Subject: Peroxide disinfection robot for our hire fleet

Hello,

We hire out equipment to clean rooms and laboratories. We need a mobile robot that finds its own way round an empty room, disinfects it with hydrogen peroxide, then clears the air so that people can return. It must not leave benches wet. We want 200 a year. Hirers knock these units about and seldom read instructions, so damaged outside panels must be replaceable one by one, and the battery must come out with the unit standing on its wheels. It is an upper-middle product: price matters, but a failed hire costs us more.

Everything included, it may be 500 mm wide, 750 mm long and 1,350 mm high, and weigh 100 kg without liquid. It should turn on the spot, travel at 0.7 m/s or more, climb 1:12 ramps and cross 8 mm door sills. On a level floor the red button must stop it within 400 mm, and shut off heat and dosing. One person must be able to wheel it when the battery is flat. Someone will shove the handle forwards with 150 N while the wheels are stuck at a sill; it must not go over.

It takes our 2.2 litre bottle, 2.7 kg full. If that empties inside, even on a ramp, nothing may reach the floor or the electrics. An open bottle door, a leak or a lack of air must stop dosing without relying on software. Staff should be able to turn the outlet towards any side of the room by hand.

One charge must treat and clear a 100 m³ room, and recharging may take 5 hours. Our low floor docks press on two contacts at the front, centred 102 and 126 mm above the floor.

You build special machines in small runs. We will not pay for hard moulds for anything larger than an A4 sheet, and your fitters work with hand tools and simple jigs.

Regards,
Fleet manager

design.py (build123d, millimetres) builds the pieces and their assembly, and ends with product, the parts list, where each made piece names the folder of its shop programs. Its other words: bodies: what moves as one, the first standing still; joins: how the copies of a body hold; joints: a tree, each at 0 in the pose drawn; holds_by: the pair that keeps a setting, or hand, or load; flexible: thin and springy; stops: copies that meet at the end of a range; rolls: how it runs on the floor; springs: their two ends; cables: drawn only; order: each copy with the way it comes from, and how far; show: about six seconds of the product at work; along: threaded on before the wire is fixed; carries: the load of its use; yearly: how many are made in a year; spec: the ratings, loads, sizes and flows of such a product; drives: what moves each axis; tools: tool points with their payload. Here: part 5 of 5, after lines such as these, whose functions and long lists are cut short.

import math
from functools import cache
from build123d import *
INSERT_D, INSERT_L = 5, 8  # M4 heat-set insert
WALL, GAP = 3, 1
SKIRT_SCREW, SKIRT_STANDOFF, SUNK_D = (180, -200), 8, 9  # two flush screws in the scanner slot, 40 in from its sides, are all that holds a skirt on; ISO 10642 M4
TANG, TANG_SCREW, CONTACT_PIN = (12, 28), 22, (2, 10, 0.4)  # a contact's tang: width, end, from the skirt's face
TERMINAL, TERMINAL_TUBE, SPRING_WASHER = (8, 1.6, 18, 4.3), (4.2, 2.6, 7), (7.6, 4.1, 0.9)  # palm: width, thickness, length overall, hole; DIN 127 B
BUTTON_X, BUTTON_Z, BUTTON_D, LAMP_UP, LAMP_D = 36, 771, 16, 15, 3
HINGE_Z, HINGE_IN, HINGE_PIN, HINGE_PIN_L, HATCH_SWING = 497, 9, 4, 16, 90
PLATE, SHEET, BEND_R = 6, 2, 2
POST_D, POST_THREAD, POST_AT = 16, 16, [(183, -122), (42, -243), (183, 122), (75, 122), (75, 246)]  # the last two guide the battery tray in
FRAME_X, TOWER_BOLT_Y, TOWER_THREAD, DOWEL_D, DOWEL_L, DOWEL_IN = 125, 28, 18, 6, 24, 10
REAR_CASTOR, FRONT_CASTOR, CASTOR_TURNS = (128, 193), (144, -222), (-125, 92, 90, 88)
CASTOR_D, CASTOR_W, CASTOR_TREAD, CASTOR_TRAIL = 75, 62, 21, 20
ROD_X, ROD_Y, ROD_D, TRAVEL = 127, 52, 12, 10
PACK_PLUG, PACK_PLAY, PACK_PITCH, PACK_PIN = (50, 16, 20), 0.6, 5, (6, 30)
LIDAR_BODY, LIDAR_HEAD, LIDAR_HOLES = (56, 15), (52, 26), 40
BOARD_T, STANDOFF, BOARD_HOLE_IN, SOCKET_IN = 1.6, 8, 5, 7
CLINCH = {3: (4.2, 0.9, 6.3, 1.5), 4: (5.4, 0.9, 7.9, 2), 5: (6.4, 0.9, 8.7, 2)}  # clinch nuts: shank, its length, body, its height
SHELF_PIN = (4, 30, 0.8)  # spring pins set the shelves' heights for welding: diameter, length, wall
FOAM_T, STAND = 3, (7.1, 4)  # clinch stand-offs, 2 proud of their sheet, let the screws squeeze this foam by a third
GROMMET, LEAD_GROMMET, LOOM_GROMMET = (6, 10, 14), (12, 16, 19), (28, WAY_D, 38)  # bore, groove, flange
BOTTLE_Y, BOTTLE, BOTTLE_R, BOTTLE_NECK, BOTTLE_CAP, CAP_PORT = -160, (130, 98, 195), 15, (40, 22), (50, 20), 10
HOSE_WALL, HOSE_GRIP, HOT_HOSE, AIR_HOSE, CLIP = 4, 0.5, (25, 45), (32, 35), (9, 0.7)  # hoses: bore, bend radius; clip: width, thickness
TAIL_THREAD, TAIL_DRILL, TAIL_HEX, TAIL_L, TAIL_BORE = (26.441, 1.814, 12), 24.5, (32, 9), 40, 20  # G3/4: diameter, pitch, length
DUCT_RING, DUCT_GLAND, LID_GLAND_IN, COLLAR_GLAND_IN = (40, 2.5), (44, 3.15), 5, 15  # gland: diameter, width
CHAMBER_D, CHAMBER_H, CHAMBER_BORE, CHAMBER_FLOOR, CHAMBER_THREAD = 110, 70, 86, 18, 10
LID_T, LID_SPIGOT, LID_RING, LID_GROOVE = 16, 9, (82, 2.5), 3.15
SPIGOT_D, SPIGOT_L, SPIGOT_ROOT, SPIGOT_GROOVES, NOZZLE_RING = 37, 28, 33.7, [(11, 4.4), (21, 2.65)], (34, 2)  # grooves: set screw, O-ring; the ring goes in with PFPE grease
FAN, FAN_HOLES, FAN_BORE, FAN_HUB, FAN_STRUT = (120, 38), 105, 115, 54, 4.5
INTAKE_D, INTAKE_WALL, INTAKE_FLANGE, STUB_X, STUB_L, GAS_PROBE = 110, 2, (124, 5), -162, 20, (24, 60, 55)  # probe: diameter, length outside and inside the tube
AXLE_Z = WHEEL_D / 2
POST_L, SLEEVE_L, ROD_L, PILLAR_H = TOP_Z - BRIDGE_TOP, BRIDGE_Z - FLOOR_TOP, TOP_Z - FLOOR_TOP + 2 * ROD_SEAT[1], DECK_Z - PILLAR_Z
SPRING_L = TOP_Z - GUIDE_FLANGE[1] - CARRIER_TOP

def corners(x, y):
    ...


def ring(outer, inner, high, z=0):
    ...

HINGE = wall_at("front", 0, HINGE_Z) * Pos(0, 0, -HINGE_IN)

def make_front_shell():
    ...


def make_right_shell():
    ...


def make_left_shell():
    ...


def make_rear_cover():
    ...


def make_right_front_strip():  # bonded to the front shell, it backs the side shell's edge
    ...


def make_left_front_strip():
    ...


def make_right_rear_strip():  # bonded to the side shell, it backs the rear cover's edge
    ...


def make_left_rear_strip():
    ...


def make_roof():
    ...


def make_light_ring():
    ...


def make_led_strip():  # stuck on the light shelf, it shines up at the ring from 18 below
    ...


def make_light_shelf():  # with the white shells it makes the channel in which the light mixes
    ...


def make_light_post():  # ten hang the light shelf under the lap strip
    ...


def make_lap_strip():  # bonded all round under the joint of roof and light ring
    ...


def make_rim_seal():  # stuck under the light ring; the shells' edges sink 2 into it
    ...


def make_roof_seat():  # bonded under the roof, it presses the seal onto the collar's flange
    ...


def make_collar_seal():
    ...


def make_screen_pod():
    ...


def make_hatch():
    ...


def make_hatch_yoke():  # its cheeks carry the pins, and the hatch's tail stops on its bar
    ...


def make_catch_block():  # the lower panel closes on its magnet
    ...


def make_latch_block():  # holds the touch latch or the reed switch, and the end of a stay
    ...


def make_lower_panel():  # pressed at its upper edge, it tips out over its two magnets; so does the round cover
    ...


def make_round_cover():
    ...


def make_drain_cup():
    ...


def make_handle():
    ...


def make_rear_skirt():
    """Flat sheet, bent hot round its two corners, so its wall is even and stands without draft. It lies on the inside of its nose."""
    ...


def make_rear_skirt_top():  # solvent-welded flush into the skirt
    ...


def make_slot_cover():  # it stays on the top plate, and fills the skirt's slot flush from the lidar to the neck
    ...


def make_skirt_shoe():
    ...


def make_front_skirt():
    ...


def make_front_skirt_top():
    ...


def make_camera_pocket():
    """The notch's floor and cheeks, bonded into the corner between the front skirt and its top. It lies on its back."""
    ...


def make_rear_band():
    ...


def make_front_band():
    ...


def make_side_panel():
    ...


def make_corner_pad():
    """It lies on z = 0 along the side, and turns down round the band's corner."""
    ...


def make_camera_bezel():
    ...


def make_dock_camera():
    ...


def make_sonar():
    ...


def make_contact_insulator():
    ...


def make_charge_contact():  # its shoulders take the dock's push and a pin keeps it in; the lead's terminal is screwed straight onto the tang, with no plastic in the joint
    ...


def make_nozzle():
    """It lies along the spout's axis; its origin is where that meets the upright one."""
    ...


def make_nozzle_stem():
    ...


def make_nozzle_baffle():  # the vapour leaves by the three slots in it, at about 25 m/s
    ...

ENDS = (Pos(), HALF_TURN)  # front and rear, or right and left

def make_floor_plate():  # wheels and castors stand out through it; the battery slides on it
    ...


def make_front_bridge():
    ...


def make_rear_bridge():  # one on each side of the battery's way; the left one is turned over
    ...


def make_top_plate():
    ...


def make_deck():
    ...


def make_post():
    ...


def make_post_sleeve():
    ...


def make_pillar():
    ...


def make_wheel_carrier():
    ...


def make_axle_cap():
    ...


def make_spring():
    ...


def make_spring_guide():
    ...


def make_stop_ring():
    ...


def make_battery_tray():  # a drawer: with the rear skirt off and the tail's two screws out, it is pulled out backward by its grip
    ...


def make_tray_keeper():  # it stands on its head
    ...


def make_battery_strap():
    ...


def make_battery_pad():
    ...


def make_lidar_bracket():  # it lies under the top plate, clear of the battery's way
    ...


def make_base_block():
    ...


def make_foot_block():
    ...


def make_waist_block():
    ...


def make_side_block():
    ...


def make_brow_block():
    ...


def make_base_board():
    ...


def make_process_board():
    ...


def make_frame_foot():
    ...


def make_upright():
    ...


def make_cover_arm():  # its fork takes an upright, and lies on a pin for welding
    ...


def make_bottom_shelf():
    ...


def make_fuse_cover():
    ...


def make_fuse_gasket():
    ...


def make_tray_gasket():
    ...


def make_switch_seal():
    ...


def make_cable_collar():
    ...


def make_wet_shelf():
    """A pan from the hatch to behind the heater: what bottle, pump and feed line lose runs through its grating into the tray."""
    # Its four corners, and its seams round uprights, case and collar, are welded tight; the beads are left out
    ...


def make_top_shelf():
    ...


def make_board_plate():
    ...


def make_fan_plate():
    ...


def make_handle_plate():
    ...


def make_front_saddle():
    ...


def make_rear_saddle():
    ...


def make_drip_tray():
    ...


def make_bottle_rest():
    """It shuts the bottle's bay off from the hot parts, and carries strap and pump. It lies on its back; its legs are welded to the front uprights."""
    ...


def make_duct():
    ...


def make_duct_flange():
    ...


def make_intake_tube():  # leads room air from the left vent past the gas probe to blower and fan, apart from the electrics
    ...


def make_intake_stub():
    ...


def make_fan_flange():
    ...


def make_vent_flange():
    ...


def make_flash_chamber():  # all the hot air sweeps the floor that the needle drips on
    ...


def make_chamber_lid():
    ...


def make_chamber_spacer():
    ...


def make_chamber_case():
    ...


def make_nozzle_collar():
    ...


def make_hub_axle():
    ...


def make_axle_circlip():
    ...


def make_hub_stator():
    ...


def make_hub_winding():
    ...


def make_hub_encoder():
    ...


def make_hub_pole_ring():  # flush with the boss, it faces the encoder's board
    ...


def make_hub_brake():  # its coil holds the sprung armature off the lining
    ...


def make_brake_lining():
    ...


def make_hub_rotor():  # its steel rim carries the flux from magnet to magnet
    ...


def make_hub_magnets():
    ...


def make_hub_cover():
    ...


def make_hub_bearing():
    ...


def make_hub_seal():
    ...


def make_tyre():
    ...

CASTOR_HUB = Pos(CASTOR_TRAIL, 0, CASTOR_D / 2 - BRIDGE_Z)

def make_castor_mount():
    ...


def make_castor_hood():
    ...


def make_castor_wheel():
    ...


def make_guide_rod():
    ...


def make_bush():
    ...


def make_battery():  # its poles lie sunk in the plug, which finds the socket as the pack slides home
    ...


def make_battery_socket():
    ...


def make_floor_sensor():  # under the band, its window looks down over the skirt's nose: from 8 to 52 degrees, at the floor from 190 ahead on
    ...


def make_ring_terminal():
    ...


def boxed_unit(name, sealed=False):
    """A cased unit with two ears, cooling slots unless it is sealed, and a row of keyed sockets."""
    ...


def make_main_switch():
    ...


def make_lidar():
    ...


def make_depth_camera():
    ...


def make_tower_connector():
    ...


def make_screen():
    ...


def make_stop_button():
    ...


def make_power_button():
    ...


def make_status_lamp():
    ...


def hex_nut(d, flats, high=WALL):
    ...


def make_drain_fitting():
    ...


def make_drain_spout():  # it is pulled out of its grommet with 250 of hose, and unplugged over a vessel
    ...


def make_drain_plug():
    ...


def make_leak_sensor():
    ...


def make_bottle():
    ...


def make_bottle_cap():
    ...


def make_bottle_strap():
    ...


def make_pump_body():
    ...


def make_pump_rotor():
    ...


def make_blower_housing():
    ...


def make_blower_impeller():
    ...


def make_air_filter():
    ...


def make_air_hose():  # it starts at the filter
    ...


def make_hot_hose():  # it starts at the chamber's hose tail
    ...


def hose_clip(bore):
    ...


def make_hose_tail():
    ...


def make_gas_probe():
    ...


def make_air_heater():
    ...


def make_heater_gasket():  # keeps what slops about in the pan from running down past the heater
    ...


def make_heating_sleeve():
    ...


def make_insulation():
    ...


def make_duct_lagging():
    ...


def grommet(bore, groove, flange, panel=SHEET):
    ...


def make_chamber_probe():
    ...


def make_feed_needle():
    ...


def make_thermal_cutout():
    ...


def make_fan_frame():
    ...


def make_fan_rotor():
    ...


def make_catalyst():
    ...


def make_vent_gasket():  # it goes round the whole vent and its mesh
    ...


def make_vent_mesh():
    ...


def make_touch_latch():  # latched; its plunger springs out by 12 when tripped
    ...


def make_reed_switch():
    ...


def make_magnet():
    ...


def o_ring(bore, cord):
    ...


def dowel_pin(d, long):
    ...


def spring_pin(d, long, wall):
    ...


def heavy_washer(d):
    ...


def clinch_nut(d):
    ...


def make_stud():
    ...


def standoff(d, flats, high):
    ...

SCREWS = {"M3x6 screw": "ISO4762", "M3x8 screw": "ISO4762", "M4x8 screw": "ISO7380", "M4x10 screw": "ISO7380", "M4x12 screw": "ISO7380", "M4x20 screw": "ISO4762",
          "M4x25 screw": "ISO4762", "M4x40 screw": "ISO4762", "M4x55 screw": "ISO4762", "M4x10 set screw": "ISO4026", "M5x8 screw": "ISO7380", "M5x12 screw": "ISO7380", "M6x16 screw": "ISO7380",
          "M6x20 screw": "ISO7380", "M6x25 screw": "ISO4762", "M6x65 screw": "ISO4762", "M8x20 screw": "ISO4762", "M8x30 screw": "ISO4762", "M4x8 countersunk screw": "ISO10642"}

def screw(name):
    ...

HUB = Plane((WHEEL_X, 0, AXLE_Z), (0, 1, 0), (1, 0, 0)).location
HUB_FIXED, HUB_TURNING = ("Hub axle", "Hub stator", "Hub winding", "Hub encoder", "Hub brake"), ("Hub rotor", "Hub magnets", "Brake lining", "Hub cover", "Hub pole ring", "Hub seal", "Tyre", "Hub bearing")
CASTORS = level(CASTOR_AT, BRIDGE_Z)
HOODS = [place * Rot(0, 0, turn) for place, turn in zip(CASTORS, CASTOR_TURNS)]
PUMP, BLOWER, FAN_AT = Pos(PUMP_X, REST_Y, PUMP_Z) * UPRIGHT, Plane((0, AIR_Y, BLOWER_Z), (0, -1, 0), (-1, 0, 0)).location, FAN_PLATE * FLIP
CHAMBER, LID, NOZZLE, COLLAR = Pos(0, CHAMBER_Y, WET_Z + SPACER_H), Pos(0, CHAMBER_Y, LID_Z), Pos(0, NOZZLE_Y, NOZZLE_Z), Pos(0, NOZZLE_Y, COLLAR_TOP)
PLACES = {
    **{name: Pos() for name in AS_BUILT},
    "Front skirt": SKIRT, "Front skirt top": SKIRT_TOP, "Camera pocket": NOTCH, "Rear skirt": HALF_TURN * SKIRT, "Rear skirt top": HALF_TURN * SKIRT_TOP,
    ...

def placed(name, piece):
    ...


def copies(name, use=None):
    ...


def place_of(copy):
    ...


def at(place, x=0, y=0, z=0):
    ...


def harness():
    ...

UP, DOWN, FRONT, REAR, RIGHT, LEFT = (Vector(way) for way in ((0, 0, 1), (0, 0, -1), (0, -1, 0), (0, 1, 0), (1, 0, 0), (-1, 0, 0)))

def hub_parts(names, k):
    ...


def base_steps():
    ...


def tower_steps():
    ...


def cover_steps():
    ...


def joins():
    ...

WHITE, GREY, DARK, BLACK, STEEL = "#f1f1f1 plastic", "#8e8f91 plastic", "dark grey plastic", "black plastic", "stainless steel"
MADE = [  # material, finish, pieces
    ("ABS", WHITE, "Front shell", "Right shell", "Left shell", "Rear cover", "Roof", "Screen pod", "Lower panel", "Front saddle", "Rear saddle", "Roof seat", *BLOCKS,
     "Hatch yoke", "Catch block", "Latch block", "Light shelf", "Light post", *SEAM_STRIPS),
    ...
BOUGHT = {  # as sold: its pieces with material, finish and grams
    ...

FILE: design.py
    "two-axis servo driver 48 V, 15 A a channel, separate 24 V logic supply, CAN, speed limit, two-channel STO with feedback, two diode-blocked brake outputs with supply and release terminals": [("Servo driver", "aluminium", "black paint", 430)],
    "DC-DC converter 48 V to 24 V, 10 A": [("Converter", "aluminium", "aluminium", 300)],
    "fuse block 58 V with minus bar, fuses 30 A, 30 A and 7.5 A": [("Fuse block", "PBT-GF30 V0", BLACK, 180)],
    "two-pole DC contactor 60 V 50 A with mirror contact, coil 24 V with diode": [("Contactor", "PBT-GF30 V0", GREY, 220)],
    "in-line DC precharge unit 60 V 40 A: 22 ohm, bypassed once the load has charged": [("Precharge unit", "aluminium", "black paint", 80)],
    "NiMH buffer battery 24 V 0.8 Ah with charger and 2 A fuse": [("Brake battery", "ABS V0", BLACK, 350)],
    "panel push button 16 mm, momentary, 3 A": [("Release button", "stainless steel 304", STEEL, 18)],
    "bare ring terminal 2.5 mm2, M4": [("Ring terminal", "copper, tinned", "tin", 1.2)],
    "spring lock washer M4, DIN 127 B, 4.1 x 7.6 x 0.9": [("Spring washer", "zinc steel", "zinc steel", 0.2)],
    "slotted spring pin ISO 8752 2 x 10": [("Contact pin", "stainless spring steel 301", STEEL, 0.15)],
    "two-channel safety relay 24 V with feedback loop, four 6 A outputs": [("Safety relay", "PC V0", "yellow plastic", 120)],
    "wireless router, powered over Ethernet, 24 V 4 W": [("Router", "aluminium", "dark grey paint", 160)],
    "two-channel DC solid state relay 60 V 20 A with minus bar, fuses 10 A and 16 A": [("Heater relay", "PBT-GF30 V0", BLACK, 190)],
    "peroxide, humidity and temperature duct sensor 24 V, RS485": [("Gas probe", "stainless steel 316", STEEL, 130)],
    "differential air pressure switch, two ports, closes at 180 Pa": [("Pressure switch", "PC", GREY, 30)],
    "optical leak sensor 5 V, M10 x 1, with sealing ring": [("Leak sensor", "PPSU", WHITE, 3)],
    "time-of-flight cliff and low obstacle sensor 5 V, 45 degrees, 8 x 8 zones, 2 m, RS485": [("Floor sensor", "ABS", BLACK, 5)],
    "loudspeaker with amplifier, USB 5 V 2 W": [("Speaker", "ABS", BLACK, 70)],
    "lidar 360 degrees, 25 m, USB 5 V 2 W": [("Lidar", "PC", BLACK, 150)],
    "depth camera, USB 5 V 2 W": [("Depth camera", "aluminium", BLACK, 50)],
    "docking camera 13 mm, USB 5 V 1 W": [("Dock camera", "PC", BLACK, 5)],
    "ultrasonic range sensor 5 V, RS485": [("Sonar", "ABS", BLACK, 15)],
    "sealed bulkhead connector, 26 poles, 7.5 A: wired socket below, keyed plug above": [("Tower connector", "PBT-GF30 V0", BLACK, 70)],
    "touch screen 10.1 inch, 1280 x 800, powered over Ethernet, 24 V 10 W": [("Screen", "aluminium", "#15171a paint", 780)],
    "self-adhesive LED strip 24 V 10 W, coated, side-bending, 120 LEDs a metre, 1.4 m": [("LED strip", "PVC", WHITE, 40)],
    "emergency stop button 16 mm, 22 mm head, twist release, 2 NC": [("Stop button", "PC", "#c8202c plastic", 15)],
    "panel push button 16 mm, latching, 3 A": [("Power button", "stainless steel 304", STEEL, 18)],
    "pilot LED 3 mm with resistor, 5 V": [("Status lamp", "PC", GREY, 0.2)],
    "panel nut M16 x 1": [("Button nut", "brass", "nickel", 3)], "panel nut M10 x 1": [("Drain nut", "PP", WHITE, 0.5)],
    "bulkhead drain fitting M10 x 1 with sealing ring and hose tail": [("Drain fitting", "PP", WHITE, 1.5)],
    "silicone pull plug for a 5 bore": [("Drain plug", "silicone", "black rubber", 2)],
    "hose spout with grip collar and hose tail": [("Drain spout", "PP", WHITE, 2.5)],
    "hose tail G3/4 for a 25 hose, with sealing ring": [("Hose tail", "stainless steel 316", STEEL, 115)],
    "silicone hose bend 180 degrees, bore 25": [("Hot hose", "silicone", "blue plastic", 120)], "silicone hose elbow 90 degrees, bore 32": [("Air hose", "silicone", "blue plastic", 240)],
    "worm-drive hose clip 25 to 40": [("Hot hose clip", "stainless steel 304", STEEL, 14)], "worm-drive hose clip 32 to 50": [("Air hose clip", "stainless steel 304", STEEL, 15)],
    "silicone foam pipe lagging 40 x 6": [("Duct lagging", "foam", GREY, 90)], "self-adhesive soft silicone sponge sealing strip 8 x 6, 1.6 m": [("Rim seal", "foam", WHITE, 25)],
    "silicone plug for a 16 hole in 2 sheet": [("Hole plug", "silicone", "black rubber", 1.1)],
    "cable grommet for a 16 hole in 2 sheet": [("Lead grommet", "silicone", "black rubber", 0.6)], "cable grommet for a 32 hole in 6 plate": [("Plate grommet", "silicone", "black rubber", 2.5)],
    "shaft circlip DIN 471 17 x 1, groove 16.2 x 1.1": [("Axle circlip", "spring steel", "blackened steel", 0.8)],
    "slotted spring pin ISO 8752 4 x 30": [("Shelf pin", "stainless spring steel 301", STEEL, 1.8)],
    "heavy washer DIN 7349 M4, 12 x 1.6": [("M4 washer", "stainless steel 304", STEEL, 0.8)], "heavy washer DIN 7349 M5, 15 x 2": [("M5 washer", "stainless steel 304", STEEL, 1.2)],
    "hook-and-loop strap 25 x 600, polyester": [("Bottle strap", "fabric", BLACK, 12)],
    "hexagon standoff M3 x 8, male and female": [("Standoff", "brass", "brass", 1.7)], "hexagon standoff M4 x 8, male and female": [("Skirt standoff", "brass", "nickel", 2.8)],
    "cable grommet for a 10 hole in 2 sheet": [("Grommet", "silicone", "black rubber", 0.5)], "cable grommet for a 32 hole in 2 sheet": [("Loom grommet", "silicone", "black rubber", 1.7)],
    "reed switch for a 10 bore, closes at 10 mm": [("Reed switch", "ABS", BLACK, 3)],
    "push-to-open touch latch for a 10 bore, with magnet tip": [("Touch latch", "ABS", GREY, 7)],
    "in-line pleated air filter 70 x 80 with hose clip": [("Air filter", "PP", WHITE, 60)],
    "in-line PTC air heater 48 V 400 W with thermostat, thermal fuse, and two pressure nipples across the throat of its hose outlet": [("Air heater", "stainless steel 316", STEEL, 620)],
    "silicone flange gasket 90 x 58 x 1, cut to order": [("Heater gasket", "silicone", "black rubber", 3.5)],
    "clamp-on heating sleeve 110 x 50, 48 V 600 W": [("Heating sleeve", "stainless steel 304", STEEL, 350)],
    "silica wool insulating hood": [("Insulation", "ceramic fibre", WHITE, 120)],
    "PT1000 temperature sensor M6": [("Chamber probe", "stainless steel 316", STEEL, 8)],
    "feed needle with M5 tube fitting and sealing ring": [("Feed needle", "stainless steel 316", STEEL, 11)],
    "bimetal thermal cut-out 180 C, 60 V DC 16 A, M4 stud": [("Thermal cutout", "ceramic", WHITE, 9)],
    "catalyst cassette, cut to order: manganese oxide honeycomb with screens and one-way flap": [("Catalyst", "aluminium", "black paint", 900)],
    "vent mesh 176 x 168, polyester": [("Vent mesh", "fabric", BLACK, 8)]}
STANDARD = {"Insert": "INSERT M4x8", "Magnet": "MAGNET 10x3", "Dowel": "ISO2338 6x24", "Hinge pin": "ISO2338 4x16", "Nozzle O-ring": "ORING 34x2", "Lid O-ring": "ORING 82x2.5",
            "Duct O-ring": "ORING 40x2.5", "M4 stud": "STUD M4x10", "M4 nut": "ISO4032 M4", "Clinch standoff": "STANDOFF M4x4", **{f"M{d} clinch nut": f"CLINCH M{d}" for d in CLINCH},
            **{name: f"{standard} {name.split()[0]}" for name, standard in SCREWS.items()}}
CLINCHED = ("M4 stud", "Clinch standoff", *[f"M{d} clinch nut" for d in CLINCH])  # the hardened kind that is made for stainless sheet


def thread(male, d, pitch, start, end, points=((0, 0),)):
    return [{"male": male, "d": d, "pitch": pitch, "from": [x, y, start], "to": [x, y, end]} for x, y in points]


THREADS = {"Guide rod": thread(False, 6, 1, 0, POST_THREAD) + thread(False, 6, 1, ROD_L, ROD_L - POST_THREAD),
           "Lidar": thread(False, 3, 0.5, 0, PLATE, corners(LIDAR_HOLES / 2, LIDAR_HOLES / 2)), "Catalyst": thread(False, 4, 0.7, SHEET, SHEET + POST_THREAD, corners(FAN_HOLES / 2, FAN_HOLES / 2)),
           **{name: thread(True, d, pitch, 0, -5) + thread(False, d, pitch, high, high - 6) for name, d, pitch, high in (("Standoff", 3, 0.5, STANDOFF), ("Skirt standoff", 4, 0.7, SKIRT_STANDOFF))},
           **{f"{kind} button": thread(True, BUTTON_D, 1, 0, -14) for kind in ("Stop", "Power", "Release")}, "Button nut": thread(False, BUTTON_D, 1, 0, WALL),
           "Drain fitting": thread(True, 10, 1, 0, -10), "Leak sensor": thread(True, 10, 1, 0, -10), "Hose tail": thread(True, *TAIL_THREAD[:2], 0, -TAIL_THREAD[2]), "Drain nut": thread(False, 10, 1, 0, WALL),
           "Chamber probe": thread(True, 6, 1, 0, 2 - CHAMBER_THREAD), "Feed needle": thread(True, 5, 0.8, 0, -7), "Thermal cutout": thread(True, 4, 0.7, 0, -7)}
PIECES = {**{name: {"folder": name.lower().replace(" ", "_"), "material": material, "finish": finish} for material, finish, *names in MADE for name in names},
          **{name: {"bought": sold, "material": material, "finish": finish, "grams": grams} for sold, parts in BOUGHT.items() for name, material, finish, grams in parts},
          **{name: {"bought": sold, **({"finish": STEEL} if name in SCREWS else {"material": "rubber FKM"} if "O-ring" in name
                                       else {"material": "stainless steel 420", "finish": STEEL} if name in CLINCHED else {})} for name, sold in STANDARD.items()}}

if __name__ == "__main__":
    assembly = Compound(children=[
        *placed("Front shell", make_front_shell()),  # Front shell
        *placed("Right shell", make_right_shell()),  # Right shell
        *placed("Left shell", make_left_shell()),  # Left shell
        *placed("Rear cover", make_rear_cover()),  # Rear cover
        *placed("Right front strip", make_right_front_strip()),  # Right front strip
        *placed("Left front strip", make_left_front_strip()),  # Left front strip
        *placed("Right rear strip", make_right_rear_strip()),  # Right rear strip
        *placed("Left rear strip", make_left_rear_strip()),  # Left rear strip
        *placed("Roof", make_roof()),  # Roof
        *placed("Light ring", make_light_ring()),  # Light ring
        *placed("LED strip", make_led_strip()),  # LED strip
        *placed("Light shelf", make_light_shelf()),  # Light shelf
        *placed("Light post", make_light_post()),  # Light post
        *placed("Lap strip", make_lap_strip()),  # Lap strip
        *placed("Rim seal", make_rim_seal()),  # Rim seal
        *placed("Roof seat", make_roof_seat()),  # Roof seat
        *placed("Screen pod", make_screen_pod()),  # Screen pod
        *placed("Hatch", make_hatch()),  # Hatch
        *placed("Lower panel", make_lower_panel()),  # Lower panel
        *placed("Front skirt", make_front_skirt()),  # Front skirt
        *placed("Front band", make_front_band()),  # Front band
        *placed("Front saddle", make_front_saddle()),  # Front saddle
        *placed("Rear saddle", make_rear_saddle()),  # Rear saddle
        *placed("Rear skirt", make_rear_skirt()),  # Rear skirt
        *placed("Front skirt top", make_front_skirt_top()),  # Front skirt top
        *placed("Rear skirt top", make_rear_skirt_top()),  # Rear skirt top
        *placed("Camera pocket", make_camera_pocket()),  # Camera pocket
        *placed("Skirt shoe", make_skirt_shoe()),  # Skirt shoe
        *placed("Slot cover", make_slot_cover()),  # Slot cover
        *placed("Skirt standoff", standoff(4, 7, SKIRT_STANDOFF)),  # Skirt standoff
        *placed("Rear band", make_rear_band()),  # Rear band
        *placed("Side panel", make_side_panel()),  # Side panel
        *placed("Corner pad", make_corner_pad()),  # Corner pad
        *placed("Sonar", make_sonar()),  # Sonar
        *placed("Camera bezel", make_camera_bezel()),  # Camera bezel
        *placed("Dock camera", make_dock_camera()),  # Dock camera
        *placed("Depth camera", make_depth_camera()),  # Depth camera
        *placed("Contact insulator", make_contact_insulator()),  # Contact insulator
        *placed("Charge contact", make_charge_contact()),  # Charge contact
        *placed("Contact pin", spring_pin(*CONTACT_PIN)),  # Contact pin
        *placed("Ring terminal", make_ring_terminal()),  # Ring terminal
        *placed("Spring washer", ring(*SPRING_WASHER)),  # Spring washer
        *placed("Screen", make_screen()),  # Screen
        *placed("Stop button", make_stop_button()),  # Stop button
        *placed("Power button", make_power_button()),  # Power button
        *placed("Release button", make_power_button()),  # Release button
        *placed("Status lamp", make_status_lamp()),  # Status lamp
        *placed("Button nut", hex_nut(BUTTON_D, 19)),  # Button nut
        *placed("Hatch yoke", make_hatch_yoke()),  # Hatch yoke
        *placed("Hinge pin", dowel_pin(HINGE_PIN, HINGE_PIN_L)),  # Hinge pin
        *placed("Latch block", make_latch_block()),  # Latch block
        *placed("Touch latch", make_touch_latch()),  # Touch latch
        *placed("Reed switch", make_reed_switch()),  # Reed switch
        *placed("Catch block", make_catch_block()),  # Catch block
        *placed("Round cover", make_round_cover()),  # Round cover
        *placed("Drain cup", make_drain_cup()),  # Drain cup
        *placed("Magnet", make_magnet()),  # Magnet
        *placed("Vent mesh", make_vent_mesh()),  # Vent mesh
        *placed("Vent gasket", make_vent_gasket()),  # Vent gasket
        *placed("Handle", make_handle()),  # Handle
        *placed("Handle plate", make_handle_plate()),  # Handle plate
        *placed("Nozzle", make_nozzle()),  # Nozzle
        *placed("Nozzle baffle", make_nozzle_baffle()),  # Nozzle baffle
        *placed("Nozzle stem", make_nozzle_stem()),  # Nozzle stem
        *placed("Nozzle collar", make_nozzle_collar()),  # Nozzle collar
        *placed("Collar seal", make_collar_seal()),  # Collar seal
        *placed("Nozzle O-ring", o_ring(*NOZZLE_RING)),  # Nozzle O-ring
        *placed("Base block", make_base_block()),  # Base block
        *placed("Foot block", make_foot_block()),  # Foot block
        *placed("Waist block", make_waist_block()),  # Waist block
        *placed("Side block", make_side_block()),  # Side block
        *placed("Brow block", make_brow_block()),  # Brow block
        *placed("Floor plate", make_floor_plate()),  # Floor plate
        *placed("Front bridge", make_front_bridge()),  # Front bridge
        *placed("Rear bridge", make_rear_bridge()),  # Rear bridge
        *placed("Top plate", make_top_plate()),  # Top plate
        *placed("Deck", make_deck()),  # Deck
        *placed("Post", make_post()),  # Post
        *placed("Post sleeve", make_post_sleeve()),  # Post sleeve
        *placed("Pillar", make_pillar()),  # Pillar
        *placed("Dowel", dowel_pin(DOWEL_D, DOWEL_L)),  # Dowel
        *placed("Hub axle", make_hub_axle()),  # Hub axle
        *placed("Hub stator", make_hub_stator()),  # Hub stator
        *placed("Hub winding", make_hub_winding()),  # Hub winding
        *placed("Hub encoder", make_hub_encoder()),  # Hub encoder
        *placed("Hub brake", make_hub_brake()),  # Hub brake
        *placed("Hub rotor", make_hub_rotor()),  # Hub rotor
        *placed("Hub magnets", make_hub_magnets()),  # Hub magnets
        *placed("Brake lining", make_brake_lining()),  # Brake lining
        *placed("Hub cover", make_hub_cover()),  # Hub cover
        *placed("Hub pole ring", make_hub_pole_ring()),  # Hub pole ring
        *placed("Hub seal", make_hub_seal()),  # Hub seal
        *placed("Tyre", make_tyre()),  # Tyre
        *placed("Hub bearing", make_hub_bearing()),  # Hub bearing
        *placed("Wheel carrier", make_wheel_carrier()),  # Wheel carrier
        *placed("Axle cap", make_axle_cap()),  # Axle cap
        *placed("Axle circlip", make_axle_circlip()),  # Axle circlip
        *placed("Bush", make_bush()),  # Bush
        *placed("Guide rod", make_guide_rod()),  # Guide rod
        *placed("Spring", make_spring()),  # Spring
        *placed("Spring guide", make_spring_guide()),  # Spring guide
        *placed("Stop ring", make_stop_ring()),  # Stop ring
        *placed("Castor mount", make_castor_mount()),  # Castor mount
        *placed("Castor hood", make_castor_hood()),  # Castor hood
        *placed("Castor wheel", make_castor_wheel()),  # Castor wheel
        *placed("Battery tray", make_battery_tray()),  # Battery tray
        *placed("Battery", make_battery()),  # Battery
        *placed("Battery pad", make_battery_pad()),  # Battery pad
        *placed("Battery strap", make_battery_strap()),  # Battery strap
        *placed("Tray keeper", make_tray_keeper()),  # Tray keeper
        *placed("M4 stud", make_stud()),  # M4 stud
        *placed("M4 nut", hex_nut(4, 7, 3.2)),  # M4 nut
        *placed("Battery socket", make_battery_socket()),  # Battery socket
        *placed("Battery contact", dowel_pin(*PACK_PIN)),  # Battery contact
        *placed("Floor sensor", make_floor_sensor()),  # Floor sensor
        *placed("Lidar", make_lidar()),  # Lidar
        *placed("Lidar bracket", make_lidar_bracket()),  # Lidar bracket
        *placed("Tower connector", make_tower_connector()),  # Tower connector
        *placed("Computer", boxed_unit("Computer")),  # Computer
        *placed("Servo driver", boxed_unit("Servo driver")),  # Servo driver
        *placed("Converter", boxed_unit("Converter")),  # Converter
        *placed("Main switch", make_main_switch()),  # Main switch
        *placed("Fuse block", boxed_unit("Fuse block")),  # Fuse block
        *placed("Contactor", boxed_unit("Contactor")),  # Contactor
        *placed("Precharge unit", boxed_unit("Precharge unit")),  # Precharge unit
        *placed("Brake battery", boxed_unit("Brake battery", sealed=True)),  # Brake battery
        *placed("Safety relay", boxed_unit("Safety relay")),  # Safety relay
        *placed("Router", boxed_unit("Router")),  # Router
        *placed("Heater relay", boxed_unit("Heater relay")),  # Heater relay
        *placed("Pressure switch", boxed_unit("Pressure switch")),  # Pressure switch
        *placed("Speaker", boxed_unit("Speaker")),  # Speaker
        *placed("Base board", make_base_board()),  # Base board
        *placed("Process board", make_process_board()),  # Process board
        *placed("Standoff", standoff(3, 5.5, STANDOFF)),  # Standoff
        *placed("Frame foot", make_frame_foot()),  # Frame foot
        *placed("Upright", make_upright()),  # Upright
        *placed("Shelf pin", spring_pin(*SHELF_PIN)),  # Shelf pin
        *placed("Bottom shelf", make_bottom_shelf()),  # Bottom shelf
        *placed("Wet shelf", make_wet_shelf()),  # Wet shelf
        *placed("Top shelf", make_top_shelf()),  # Top shelf
        *placed("Board plate", make_board_plate()),  # Board plate
        *placed("Fan plate", make_fan_plate()),  # Fan plate
        *placed("Cover arm", make_cover_arm()),  # Cover arm
        *placed("Cable collar", make_cable_collar()),  # Cable collar
        *placed("Fuse cover", make_fuse_cover()),  # Fuse cover
        *placed("Fuse gasket", make_fuse_gasket()),  # Fuse gasket
        *placed("Switch seal", make_switch_seal()),  # Switch seal
        *placed("Clinch standoff", ring(STAND[0], 4, STAND[1])),  # Clinch standoff
        *placed("M3 clinch nut", clinch_nut(3)),  # M3 clinch nut
        *placed("M4 clinch nut", clinch_nut(4)),  # M4 clinch nut
        *placed("M5 clinch nut", clinch_nut(5)),  # M5 clinch nut
        *placed("Drip tray", make_drip_tray()),  # Drip tray
        *placed("Tray gasket", make_tray_gasket()),  # Tray gasket
        *placed("Bottle", make_bottle()),  # Bottle
        *placed("Bottle cap", make_bottle_cap()),  # Bottle cap
        *placed("Bottle rest", make_bottle_rest()),  # Bottle rest
        *placed("Bottle strap", make_bottle_strap()),  # Bottle strap
        *placed("Drain fitting", make_drain_fitting()),  # Drain fitting
        *placed("Leak sensor", make_leak_sensor()),  # Leak sensor
        *placed("Drain spout", make_drain_spout()),  # Drain spout
        *placed("Drain plug", make_drain_plug()),  # Drain plug
        *placed("Drain nut", hex_nut(10, 14)),  # Drain nut
        *placed("Pump body", make_pump_body()),  # Pump body
        *placed("Pump rotor", make_pump_rotor()),  # Pump rotor
        *placed("Blower housing", make_blower_housing()),  # Blower housing
        *placed("Blower impeller", make_blower_impeller()),  # Blower impeller
        *placed("Air filter", make_air_filter()),  # Air filter
        *placed("Air heater", make_air_heater()),  # Air heater
        *placed("Heater gasket", make_heater_gasket()),  # Heater gasket
        *placed("Air hose", make_air_hose()),  # Air hose
        *placed("Air hose clip", hose_clip(AIR_HOSE[0])),  # Air hose clip
        *placed("Hose tail", make_hose_tail()),  # Hose tail
        *placed("Hot hose", make_hot_hose()),  # Hot hose
        *placed("Hot hose clip", hose_clip(HOT_HOSE[0])),  # Hot hose clip
        *placed("Duct", make_duct()),  # Duct
        *placed("Duct flange", make_duct_flange()),  # Duct flange
        *placed("Duct lagging", make_duct_lagging()),  # Duct lagging
        *placed("Duct O-ring", o_ring(*DUCT_RING)),  # Duct O-ring
        *placed("Flash chamber", make_flash_chamber()),  # Flash chamber
        *placed("Heating sleeve", make_heating_sleeve()),  # Heating sleeve
        *placed("Chamber probe", make_chamber_probe()),  # Chamber probe
        *placed("Chamber spacer", make_chamber_spacer()),  # Chamber spacer
        *placed("Chamber case", make_chamber_case()),  # Chamber case
        *placed("Insulation", make_insulation()),  # Insulation
        *placed("Chamber lid", make_chamber_lid()),  # Chamber lid
        *placed("Lid O-ring", o_ring(*LID_RING)),  # Lid O-ring
        *placed("Feed needle", make_feed_needle()),  # Feed needle
        *placed("Thermal cutout", make_thermal_cutout()),  # Thermal cutout
        *placed("Fan frame", make_fan_frame()),  # Fan frame
        *placed("Fan rotor", make_fan_rotor()),  # Fan rotor
        *placed("Catalyst", make_catalyst()),  # Catalyst
        *placed("Fan flange", make_fan_flange()),  # Fan flange
        *placed("Intake tube", make_intake_tube()),  # Intake tube
        *placed("Vent flange", make_vent_flange()),  # Vent flange
        *placed("Intake stub", make_intake_stub()),  # Intake stub
        *placed("Gas probe", make_gas_probe()),  # Gas probe
        *placed("Grommet", grommet(*GROMMET)),  # Grommet
        *placed("Loom grommet", grommet(*LOOM_GROMMET)),  # Loom grommet
        *placed("Lead grommet", grommet(*LEAD_GROMMET)),  # Lead grommet
        *placed("Hole plug", grommet(0, *LEAD_GROMMET[1:])),  # Hole plug
        *placed("Plate grommet", grommet(*LOOM_GROMMET, PLATE)),  # Plate grommet
        *placed("M4 washer", heavy_washer(4)),  # M4 washer
        *placed("M5 washer", heavy_washer(5)),  # M5 washer
        *placed("Insert", ring(INSERT_D, 4, INSERT_L, -INSERT_L)),  # Insert

        *placed("M3x6 screw", screw("M3x6 screw")),  # M3x6 screw
        *placed("M3x8 screw", screw("M3x8 screw")),  # M3x8 screw
        *placed("M4x8 screw", screw("M4x8 screw")),  # M4x8 screw
        *placed("M4x8 countersunk screw", screw("M4x8 countersunk screw")),  # M4x8 countersunk screw
        *placed("M4x10 screw", screw("M4x10 screw")),  # M4x10 screw
        *placed("M4x12 screw", screw("M4x12 screw")),  # M4x12 screw
        *placed("M4x20 screw", screw("M4x20 screw")),  # M4x20 screw
        *placed("M4x25 screw", screw("M4x25 screw")),  # M4x25 screw
        *placed("M4x40 screw", screw("M4x40 screw")),  # M4x40 screw
        *placed("M4x55 screw", screw("M4x55 screw")),  # M4x55 screw
        *placed("M4x10 set screw", screw("M4x10 set screw")),  # M4x10 set screw
        *placed("M5x8 screw", screw("M5x8 screw")),  # M5x8 screw
        *placed("M5x12 screw", screw("M5x12 screw")),  # M5x12 screw
        *placed("M6x16 screw", screw("M6x16 screw")),  # M6x16 screw
        *placed("M6x20 screw", screw("M6x20 screw")),  # M6x20 screw
        *placed("M6x25 screw", screw("M6x25 screw")),  # M6x25 screw
        *placed("M6x65 screw", screw("M6x65 screw")),  # M6x65 screw
        *placed("M8x20 screw", screw("M8x20 screw")),  # M8x20 screw
        *placed("M8x30 screw", screw("M8x30 screw")),  # M8x30 screw
    ])

SIDE_NAMES = ("right", "left")
RUN = 700
product = {
    "name": "Mobile hydrogen peroxide disinfection robot",
    "yearly": 200,
    "pieces": {name: {**piece, **({"threads": THREADS[name]} if name in THREADS else {"flexible": True} if name == "Axle circlip" else {})} for name, piece in PIECES.items()},
    "bodies": {"chassis": ["Floor plate-1"],
               **{f"{side} carrier": hub_parts(("Wheel carrier", "Axle cap", "Axle circlip", "Bush", "M6x25 screw") + HUB_FIXED, k) for k, side in enumerate(SIDE_NAMES)},
               **{f"{side} wheel": hub_parts(HUB_TURNING, k) for k, side in enumerate(SIDE_NAMES)},
               **{f"castor {k + 1}": copies("Castor hood", k) for k in range(4)}, **{f"castor wheel {k + 1}": [wheel] for k, wheel in enumerate(copies("Castor wheel"))},
               "hatch": ["Hatch-1", *copies("Magnet", "hatch")], "nozzle": ["Nozzle-1", "Nozzle stem-1", "Nozzle baffle-1", "Nozzle O-ring-1"],
               "pump rotor": ["Pump rotor-1"], "impeller": ["Blower impeller-1"], "fan rotor": ["Fan rotor-1"]},
    "joins": joins(),
    "joints": [
        *[{"name": f"{side} suspension", "type": "slide", "on": "chassis", "moves": f"{side} carrier", "at": at(end, ROD_X, 0, AXLE_Z), "axis": UP, "range": [-TRAVEL, TRAVEL]}
          for side, end in zip(SIDE_NAMES, ENDS)],  # a wheel drops only where the floor falls away under it
        *[{"name": f"{side} drive", "type": "hinge", "on": f"{side} carrier", "moves": f"{side} wheel", "at": at(end * HUB), "axis": RIGHT} for side, end in zip(SIDE_NAMES, ENDS)],
        *[{"name": f"swivel {k + 1}", "type": "hinge", "on": "chassis", "moves": f"castor {k + 1}", "at": at(place), "axis": UP} for k, place in enumerate(CASTORS)],
        *[{"name": f"castor roll {k + 1}", "type": "hinge", "on": f"castor {k // 2 + 1}", "moves": f"castor wheel {k + 1}", "at": at(HOODS[k // 2] * CASTOR_HUB), "axis": -HOODS[k // 2].y_axis.direction} for k in range(8)],
        {"name": "hatch", "type": "hinge", "on": "chassis", "moves": "hatch", "at": at(HINGE), "axis": RIGHT, "range": [0, HATCH_SWING], "holds_by": ["Touch latch-1", copies("Magnet", "hatch")[0]]},  # a push on the scoop trips the latch
        {"name": "nozzle", "type": "hinge", "on": "chassis", "moves": "nozzle", "at": at(NOZZLE), "axis": UP, "holds_by": ["Nozzle O-ring-1", "Nozzle collar-1"]},
        {"name": "pump", "type": "hinge", "on": "chassis", "moves": "pump rotor", "at": at(PUMP), "axis": FRONT},
        {"name": "blower", "type": "hinge", "on": "chassis", "moves": "impeller", "at": at(BLOWER), "axis": RIGHT},
        {"name": "catalyst fan", "type": "hinge", "on": "chassis", "moves": "fan rotor", "at": at(FAN_AT), "axis": LEFT}],
    "stops": [*[{"joint": f"{side} suspension", "at": travel, "between": [copies("Bush", k)[bush], copies("Stop ring", use)[2 * k]]}
                for k, side in enumerate(SIDE_NAMES) for travel, bush, use in ((TRAVEL, 0, "up"), (-TRAVEL, 2, "down"))],
              {"joint": "hatch", "at": 0, "between": [copies("Magnet", "hatch")[0], "Touch latch-1"]},
              {"joint": "hatch", "at": HATCH_SWING, "between": ["Hatch-1", "Hatch yoke-1"]}],  # the two wire stays come taut here too, and carry what leans on the hatch
    "springs": [{"copy": spring, "from": [f"{side} carrier", at(place_of(spring))], "to": ["chassis", at(place_of(spring), z=SPRING_L)]} for k, side in enumerate(SIDE_NAMES) for spring in copies("Spring", k)],
    "rolls": {"along": FRONT, "wheels": [["right drive", "Tyre-1"], ["left drive", "Tyre-2"]]},
    # The driver limits travel to 0.8 m/s (610 degrees a second) and ramps at 1.5 m/s2 at most; the brakes alone stop at 1.2 m/s2.
    # With 0.1 s to react, that is 350 to a standstill, and the floor sensors see a drop 600 ahead of the castors. "speed" is what the motors could do.
    # The driver's limit is 0.4 m/s, and rises to 0.8 m/s only while the computer's inertial sensor reports, through the base board's CAN, that the way doesn't slope down.
    "drives": [*[{"joint": f"{side} drive", "by": [f"Hub stator-{k + 1}", f"Hub magnets-{k + 1}"], "rated": 5.5, "peak": 15, "speed": 1140, "brake": True} for k, side in enumerate(SIDE_NAMES)],
               {"joint": "pump", "by": ["Pump body-1", "Pump rotor-1"], "rated": 0.25, "peak": 0.4, "speed": 600},
               {"joint": "blower", "by": ["Blower housing-1", "Blower impeller-1"], "rated": 0.025, "peak": 0.05, "speed": 54000},
               {"joint": "catalyst fan", "by": ["Fan frame-1", "Fan rotor-1"], "rated": 0.05, "peak": 0.1, "speed": 36000}],
    "tools": [{"on": "Wet shelf-1", "at": at(PLACES["Bottle"], z=BOTTLE[2] / 2), "payload_kg": 2.7}],
    # 48 V, 49 A at most: battery > its socket > main switch > fuse block; each feed has its own return to the minus bar there.
    #   30 A fuse > one pole of the contactor > precharge unit (2.2 A inrush) > servo driver (2 x 12 A peak; phases, encoder and brake in one cable through each hollow axle);
    #   30 A fuse > its other pole > heater relay > air heater (8.3 A) and thermal cut-out > heating sleeve (12.5 A); 7.5 A fuse > converter.
    #   The dock's 12 A go from the contacts, by ring terminals on their tangs, to the battery's charge port; the pack reports its charge and switches that port over CAN.
    # 24 V, 8 A: converter > brake battery's charger (0.1 A), and > base board (10 A fuse) > computer, safety relay and, through the left pillar, process board. CAN runs in the same cables, and to the servo driver.
    #   The servo driver's logic (0.15 A) is fed from the safety relay's supply terminals, so it reports STO and counts the wheels while the contactor is open.
    #   The computer feeds and reads both lidars, depth camera, speaker and, through the right pillar, screen, router and docking camera.
    #   The process board (1.5 A fuse) drives LED strip and heater relay, and reads gas probe, chamber probe, level switch, the blower's tacho and three interlocks.
    # 24 V RUN, 4.3 A: safety relay > base board > left pillar > process board (6.3 A fuse) > pump (0.8 A), blower (1.5 A) and fan (2 A).
    #   Reed switch, leak sensor and pressure switch each block the pump's driver through a diode, whatever the controller does.
    #   The pressure switch reads the drop across the heater's throat, so it opens under 19 m3/h, whether filter, hose or nozzle is blocked.
    # 24 V brakes, 0.5 A: safety relay > the driver's brake supply > both hub brakes. They take 2.5 A for 0.3 s to lift.
    #   Brake battery (2 A fuse) > left pillar > release button under the handle > the driver's release terminals > both hub brakes.
    #   While that button is held, the robot can be wheeled: switched off, flat or stopped. The brake battery lasts an hour and a half of that.
    # 5 V, 0.5 A: base board > four sonars and two floor sensors on RS485, and the status lamp beside the power button.
    # Stop: both channels of the red button > safety relay > contactor coil and RUN, and by a second path both STO inputs of the driver and the brakes' supply.
    #   Either path stops the wheels; together they cut all five drives and both heaters. The contactor's mirror contact and the STO feedback lie in the relay's reset loop.
    # Every CAN and RS485 socket has a TVS array beside it. On each board, only sockets with the same pin-out take the same plug.
    # Each cable outside power_leads holds all its leads.
    # Plugs, cable ties and the service loops at covers and lidars are left out
    "cables": harness(),
    "order": base_steps() + tower_steps() + cover_steps(),
    "show": [{"move": {"hatch": HATCH_SWING}, "seconds": 0.9}, {"move": {"hatch": 0, "nozzle": 60}, "seconds": 0.9},
             {"move": {f"swivel {k + 1}": 90 - turn for k, turn in enumerate(CASTOR_TURNS)}, "light": True, "seconds": 0.7},
             {"move": {"roll": RUN, "pump": 720, "blower": 3600, **{f"castor roll {k + 1}": round(math.degrees(2 * RUN / CASTOR_D)) for k in range(8)}}, "seconds": 3, "steady": True},
             {"move": {"catalyst fan": 1800, "nozzle": 0}, "seconds": 1}],
    "carries": [{"on": ["Wet shelf-1"], "newtons": 28}],
    "spec": {"grams": 75000,
             "volts": 48, "watts": 1150, "hot": {"Heating sleeve-1": 150, "Air heater-1": 70}, "loads": [{"on": "Handle-1", "newtons": 150, "way": FRONT}],
             # 10 g/min take 430 W of the sleeve and flash into 25 m3/h of air at 68 C. A room of 100 m3 takes 950 Wh to dose and 600 Wh to clear, of the pack's 1,920.
             # The passage ends in the nozzle's ring slit of 270 mm2; "out" lies just before it
             "flows": [{"of": "air", "bar": 0.01, "in": at(PLACES["Intake stub"], z=STUB_L), "out": at(NOZZLE), "bore": 8}]},
}
